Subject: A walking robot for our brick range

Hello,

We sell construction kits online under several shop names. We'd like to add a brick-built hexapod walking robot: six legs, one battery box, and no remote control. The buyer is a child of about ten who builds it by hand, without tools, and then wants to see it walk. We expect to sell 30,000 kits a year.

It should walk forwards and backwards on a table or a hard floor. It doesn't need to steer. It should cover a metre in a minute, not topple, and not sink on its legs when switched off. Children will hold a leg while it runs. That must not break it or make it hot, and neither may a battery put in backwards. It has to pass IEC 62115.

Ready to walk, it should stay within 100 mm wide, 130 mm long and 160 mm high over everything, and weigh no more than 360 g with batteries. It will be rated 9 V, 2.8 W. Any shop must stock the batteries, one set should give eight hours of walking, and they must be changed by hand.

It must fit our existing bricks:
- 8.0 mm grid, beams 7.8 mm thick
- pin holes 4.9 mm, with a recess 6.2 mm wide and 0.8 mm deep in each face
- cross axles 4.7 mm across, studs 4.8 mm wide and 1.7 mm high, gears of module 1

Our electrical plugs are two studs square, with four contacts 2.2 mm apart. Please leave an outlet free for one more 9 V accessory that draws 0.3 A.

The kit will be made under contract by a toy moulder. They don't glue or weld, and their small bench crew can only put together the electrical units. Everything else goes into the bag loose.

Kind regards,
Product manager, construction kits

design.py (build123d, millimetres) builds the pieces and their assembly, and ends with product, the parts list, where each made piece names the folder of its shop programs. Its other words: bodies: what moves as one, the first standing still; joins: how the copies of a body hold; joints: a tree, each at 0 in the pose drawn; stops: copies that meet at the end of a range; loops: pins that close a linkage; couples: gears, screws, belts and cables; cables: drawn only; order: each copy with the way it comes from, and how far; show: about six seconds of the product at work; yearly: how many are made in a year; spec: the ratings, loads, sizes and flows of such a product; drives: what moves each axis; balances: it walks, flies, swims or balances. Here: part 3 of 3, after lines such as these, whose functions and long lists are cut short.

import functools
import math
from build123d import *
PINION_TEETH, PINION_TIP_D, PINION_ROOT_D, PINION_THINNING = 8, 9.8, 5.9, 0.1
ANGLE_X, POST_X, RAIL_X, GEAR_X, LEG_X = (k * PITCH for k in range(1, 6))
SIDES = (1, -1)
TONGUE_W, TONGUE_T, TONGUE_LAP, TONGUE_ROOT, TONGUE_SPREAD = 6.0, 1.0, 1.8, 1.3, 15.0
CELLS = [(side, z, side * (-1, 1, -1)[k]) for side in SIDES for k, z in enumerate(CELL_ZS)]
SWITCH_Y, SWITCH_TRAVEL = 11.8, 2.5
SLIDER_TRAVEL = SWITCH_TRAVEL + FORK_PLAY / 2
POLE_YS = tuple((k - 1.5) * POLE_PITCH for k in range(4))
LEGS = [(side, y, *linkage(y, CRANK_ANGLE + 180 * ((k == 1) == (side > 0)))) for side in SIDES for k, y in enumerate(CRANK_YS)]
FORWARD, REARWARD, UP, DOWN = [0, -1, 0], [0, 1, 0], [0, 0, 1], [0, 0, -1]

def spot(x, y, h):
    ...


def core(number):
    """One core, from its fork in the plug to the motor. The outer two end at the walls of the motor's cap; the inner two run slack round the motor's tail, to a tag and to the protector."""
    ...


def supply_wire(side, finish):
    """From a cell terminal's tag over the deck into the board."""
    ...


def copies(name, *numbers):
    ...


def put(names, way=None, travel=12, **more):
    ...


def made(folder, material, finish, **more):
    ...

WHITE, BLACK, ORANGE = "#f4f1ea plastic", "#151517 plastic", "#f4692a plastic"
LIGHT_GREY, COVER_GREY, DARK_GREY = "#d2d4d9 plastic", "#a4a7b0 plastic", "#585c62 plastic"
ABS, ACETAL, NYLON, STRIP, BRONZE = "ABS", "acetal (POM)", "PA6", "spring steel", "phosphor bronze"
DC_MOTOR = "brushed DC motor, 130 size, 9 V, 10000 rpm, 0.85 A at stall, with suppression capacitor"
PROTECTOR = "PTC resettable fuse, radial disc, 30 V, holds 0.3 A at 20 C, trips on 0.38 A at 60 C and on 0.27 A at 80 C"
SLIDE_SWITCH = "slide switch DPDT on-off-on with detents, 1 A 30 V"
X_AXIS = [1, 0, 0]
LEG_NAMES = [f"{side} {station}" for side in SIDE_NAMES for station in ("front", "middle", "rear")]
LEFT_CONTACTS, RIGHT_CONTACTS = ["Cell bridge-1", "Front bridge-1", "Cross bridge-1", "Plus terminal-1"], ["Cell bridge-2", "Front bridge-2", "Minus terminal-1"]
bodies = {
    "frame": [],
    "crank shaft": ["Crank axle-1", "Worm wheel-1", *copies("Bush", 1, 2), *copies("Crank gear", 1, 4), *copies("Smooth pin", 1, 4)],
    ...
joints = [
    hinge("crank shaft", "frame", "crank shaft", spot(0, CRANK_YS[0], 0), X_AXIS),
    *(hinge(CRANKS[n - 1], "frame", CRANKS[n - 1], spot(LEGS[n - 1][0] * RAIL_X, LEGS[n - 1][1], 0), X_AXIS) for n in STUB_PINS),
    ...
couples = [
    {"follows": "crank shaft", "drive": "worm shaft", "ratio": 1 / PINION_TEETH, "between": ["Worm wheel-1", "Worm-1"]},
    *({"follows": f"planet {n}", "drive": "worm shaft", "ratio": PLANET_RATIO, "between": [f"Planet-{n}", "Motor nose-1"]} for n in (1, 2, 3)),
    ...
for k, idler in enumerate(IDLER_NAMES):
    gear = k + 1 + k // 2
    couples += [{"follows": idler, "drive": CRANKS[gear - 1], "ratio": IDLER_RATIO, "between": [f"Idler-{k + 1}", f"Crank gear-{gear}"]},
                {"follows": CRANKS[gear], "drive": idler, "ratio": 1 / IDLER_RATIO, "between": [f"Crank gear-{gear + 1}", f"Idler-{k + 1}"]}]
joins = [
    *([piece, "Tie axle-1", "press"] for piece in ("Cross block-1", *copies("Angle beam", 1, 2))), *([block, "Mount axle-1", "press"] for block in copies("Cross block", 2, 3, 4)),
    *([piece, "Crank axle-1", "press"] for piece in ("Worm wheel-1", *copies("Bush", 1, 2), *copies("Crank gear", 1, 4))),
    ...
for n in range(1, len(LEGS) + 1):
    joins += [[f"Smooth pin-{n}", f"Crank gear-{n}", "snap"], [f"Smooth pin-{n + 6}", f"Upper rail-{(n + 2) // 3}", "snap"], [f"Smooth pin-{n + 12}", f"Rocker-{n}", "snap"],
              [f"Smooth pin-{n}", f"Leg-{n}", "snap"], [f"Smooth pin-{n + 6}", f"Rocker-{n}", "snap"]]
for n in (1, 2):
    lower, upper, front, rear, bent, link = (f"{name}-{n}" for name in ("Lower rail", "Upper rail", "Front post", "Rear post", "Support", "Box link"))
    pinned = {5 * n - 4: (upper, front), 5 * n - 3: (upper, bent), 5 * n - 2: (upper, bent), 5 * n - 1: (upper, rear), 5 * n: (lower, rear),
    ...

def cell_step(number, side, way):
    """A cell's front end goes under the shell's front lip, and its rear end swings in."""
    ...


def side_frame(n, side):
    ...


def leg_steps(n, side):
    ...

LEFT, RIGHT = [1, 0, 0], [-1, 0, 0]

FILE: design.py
# The lead is laid into the can's notch and soldered before the cap goes on, and laid over the plug's forks before the base presses it home; it has no step
# The planets, and the worm's thread and both its collars, take plastic-safe PTFE grease (friction 0.08; a sachet in the kit); it has no step
# To change cells, the plug and the two box links are pulled off by hand, and the box tips forward on its hanger pins, clear of the legs.
order = [
    {"group": "armature", "steps": [put(["Motor stator-1", "Motor rotor-1"]), put("Motor plate-1", FORWARD), put("Motor pinion-1", FORWARD), put("Motor protector-1", DOWN)]},
    {"group": "gear motor", "steps": [
        put("Motor nose-1"), put("Output carrier-1", REARWARD, 25), put(copies("Planet", 1, 2, 3), REARWARD, 15), put("Middle carrier-1", REARWARD, 15),
        put(copies("Planet", 4, 5, 6), REARWARD), put("@armature", REARWARD), put("Motor can-1", REARWARD, 35), put("Motor cap-1", REARWARD)]},
    {"group": "board", "steps": [put("Switch board-1"), put(["Switch case-1", "Switch stem-1"], UP), put(["Lamp-1", "Socket-1"], UP), put(copies("Socket blade", 1, 2, 3, 4), UP)]},
    {"group": "plug", "steps": [put("Plug cap-1"), put(copies("Plug contact", 1, 2, 3, 4), DOWN), put("Plug base-1", DOWN)]},
    *(side_frame(n, side) for n, side in enumerate(SIDES, 1)),
    {"group": "chassis", "steps": [
        put("Angle beam-2"), put(["Crank axle-1", "Mount axle-1"], LEFT, 60), put(["Worm wheel-1", "Cross block-2"], LEFT, 45), put("Angle beam-1", LEFT, 40),
        put("Cross block-1", FORWARD), put("Tie axle-1", LEFT, 60),
        put(["Bush-1", "Cross block-3"], LEFT, 30), put(["Bush-2", "Cross block-4"], RIGHT, 30),
        put("Worm-1", UP), put("Worm axle-1", FORWARD, 50),
        put(copies("Friction pin", 11, 12), REARWARD), put("Motor beam-1", REARWARD, 20), put(copies("Friction pin", 13, 14), REARWARD), put("@gear motor", REARWARD),
        put("@right frame", RIGHT, 40)]},
    # The battery box, closed before the two frames take it between them
    put("Cell carrier-1"), put(LEFT_CONTACTS, LEFT, 28), put(RIGHT_CONTACTS, RIGHT, 14), put("@board", UP), put("Board screw-1", UP), put("Slider-1", UP),
    put("Box shell-1", UP, 70), put("Box screw-1", REARWARD), put("Box screw-2", FORWARD),
    *(cell_step(number, side, way) for number, (side, _, way) in enumerate(CELLS, 1)),
    *({"put": [cover], "path": [[0, 0, -TONGUE_LAP - 0.4], [20 * side, 0, 0]]} for cover, side in zip(("Left cover-1", "Right cover-1"), SIDES)),
    put("@chassis", RIGHT, 40), put("@left frame", LEFT, 40),
    put(copies("Friction pin", 15, 16, 17, 18), REARWARD), put(copies("Box link", 1, 2), REARWARD),
    *(step for n, side in enumerate(SIDES, 1) for step in leg_steps(n, side)),
    put(copies("Stud pin", 1, 2), FORWARD), put("Eye-1", FORWARD), put("Eye-2", FORWARD), put("@plug", UP),
]

product = {
    "name": "Brick-built hexapod walking robot",
    "yearly": 30000,
    "pieces": {
        "Lower rail": made("beam_11", ABS, WHITE),
        "Upper rail": made("beam_13", ABS, WHITE),
        "Front post": made("beam_3", ABS, WHITE),
        "Rear post": made("beam_5", ABS, WHITE),
        "Rocker": made("beam_5", ABS, ORANGE),
        "Motor beam": made("beam_7", ABS, BLACK),  # its ends lie between the rails, which carry the motor
        "Leg": made("beam_9", ABS, BLACK),
        "Box link": made("beam_2", ABS, DARK_GREY),
        "Support": made("support", ABS, BLACK),
        "Angle beam": made("angle_beam", ABS, ORANGE),
        "Cross block": made("cross_block", ABS, WHITE),
        "Bush": made("bush", ABS, LIGHT_GREY),
        "Eye": made("eye", ABS, WHITE),
        "Mount axle": made("axle_5", ACETAL, LIGHT_GREY),
        "Worm axle": made("axle_6", ACETAL, LIGHT_GREY),
        "Tie axle": made("axle_7", ACETAL, "#e8b23c plastic"),
        "Crank axle": {"bought": "steel cross axle, 4.7 mm across, 71.6 mm long, ends chamfered", "material": "steel", "finish": "zinc steel", "grams": 7.5},
        "Smooth pin": made("smooth_pin", ACETAL, "#e4e5e8 plastic"),
        "Friction pin": made("friction_pin", ACETAL, BLACK),
        "Axle pin": made("axle_pin", ACETAL, "#e6d3a0 plastic"),
        "Hanger pin": made("axle_pin", ACETAL, BLACK),
        "Eyelet pin": made("eyelet_pin", ACETAL, "#1648c0 plastic"),
        "Stud pin": made("stud_pin", ACETAL, LIGHT_GREY),
        "Crank gear": made("crank_gear", ACETAL, DARK_GREY),
        "Idler": made("pinion", NYLON, LIGHT_GREY),
        "Worm wheel": made("worm_wheel", ACETAL, LIGHT_GREY),
        "Worm": made("worm", NYLON, COVER_GREY),
        "Motor nose": made("motor_nose", NYLON, DARK_GREY),
        "Motor can": made("motor_can", ABS, LIGHT_GREY),
        "Motor cap": made("motor_cap", ABS, LIGHT_GREY),
        "Motor plate": made("motor_plate", ABS, WHITE),
        "Output carrier": made("output_carrier", ACETAL, ORANGE),
        "Middle carrier": made("middle_carrier", NYLON, WHITE),
        "Planet": made("planet", ACETAL, WHITE),
        "Motor pinion": made("motor_pinion", NYLON, WHITE),
        "Motor stator": {"bought": DC_MOTOR, "material": "steel", "finish": "zinc steel", "grams": 12},
        "Motor rotor": {"bought": DC_MOTOR, "material": "steel", "finish": "copper", "grams": 5},
        "Motor protector": {"bought": PROTECTOR, "material": "PA6", "finish": "#d9a520 plastic", "grams": 0.2},
        "Box shell": made("box_shell", ABS, LIGHT_GREY),
        "Cell carrier": made("cell_carrier", ABS, LIGHT_GREY),
        "Left cover": made("left_cover", ABS, COVER_GREY),
        "Right cover": made("right_cover", ABS, COVER_GREY),
        "Slider": made("slider", ABS, ORANGE),
        "Cell bridge": made("cell_bridge", STRIP, "nickel", flexible=True),
        "Front bridge": made("front_bridge", STRIP, "nickel", flexible=True),
        "Cross bridge": made("cross_bridge", STRIP, "nickel", flexible=True),
        "Plus terminal": made("plus_terminal", STRIP, "nickel", flexible=True),
        "Minus terminal": made("minus_terminal", STRIP, "nickel", flexible=True),
        "Socket": made("socket", ABS, LIGHT_GREY),
        "Socket blade": made("socket_blade", BRONZE, "nickel"),
        "Switch board": made("switch_board", "FR4", "green"),
        "Plug cap": made("plug_cap", ABS, "#7b7f86 plastic"),
        "Plug base": made("plug_base", ABS, "#7b7f86 plastic"),
        "Plug contact": made("plug_contact", BRONZE, "nickel", flexible=True),
        "Switch case": {"bought": SLIDE_SWITCH, "material": "steel", "finish": "nickel", "grams": 0.7},
        "Switch stem": {"bought": SLIDE_SWITCH, "material": "PA6", "finish": BLACK, "grams": 0.1},
        "Lamp": {"bought": "LED 3", "finish": "#35c24a plastic"},
        "Cell": {"bought": "CELL AA", "grams": 23},
        "Box screw": {"bought": "TAPPING 2.2x6.5"},
        "Board screw": {"bought": "TAPPING 2.2x6.5"},
    },
    "bodies": bodies,
    "joins": joins,
    "joints": joints,
    "loops": [{"between": [f"{name} leg", f"{name} rocker"], "at": spot(side * LEG_X, *top), "axis": X_AXIS} for name, (side, _, _, _, top) in zip(LEG_NAMES, LEGS)],
    "couples": couples,
    "stops": [{"joint": "switch", "at": way * SLIDER_TRAVEL, "between": ["Slider-1", "Box shell-1"]} for way in SIDES],
    # After its 25 to 1 the gear motor runs at 405 rpm unloaded, gives 0.036 N m at 275 rpm and stalls at 0.11; the cranks turn 8 times slower.
    "drives": [{"joint": "worm shaft", "by": ["Motor stator-1", "Motor rotor-1"], "rated": 0.036, "peak": 0.11, "speed": 2430}],
    "balances": True,
    # Supply: six AA cells, 9 V, through the red and black wires to the board and its resettable fuse, which holds 0.75 A.
    # Switched rail: 9 V either way or off, from the slide switch to blades 2 and 3, the plug and the inner cores to the motor (0.15 A walking, 0.31 A rated).
    # Fixed rail, for a plug stacked on top: 8.6 V, 0.4 A to spare, on blades 4 and 1 and the outer cores, fed from either motor lead through a Schottky diode; it lights the lamp.
    # The protector lies on the motor, in series with it: the least stall current, 0.41 A on spent cells, trips it before the motor passes 60 C.
    # The slider's centre position cuts both rails, so that the whole outlet is dead; there are no brakes, encoders or sensors.
    "cables": [*(core(number) for number in range(len(POLE_YS))), supply_wire(1, "red rubber"), supply_wire(-1, "black rubber")],
    "order": order,
    "show": [{"move": {"switch": SWITCH_TRAVEL}, "seconds": 0.4}, {"light": True, "seconds": 0.2}, {"move": {"worm shaft": 3 * 360 * PINION_TEETH}, "seconds": 5, "steady": True},
             {"move": {"switch": 0}, "seconds": 0.4}],
    "spec": {"size": [88, 107, 122], "grams": 326, "volts": 9, "watts": 2.8},
}
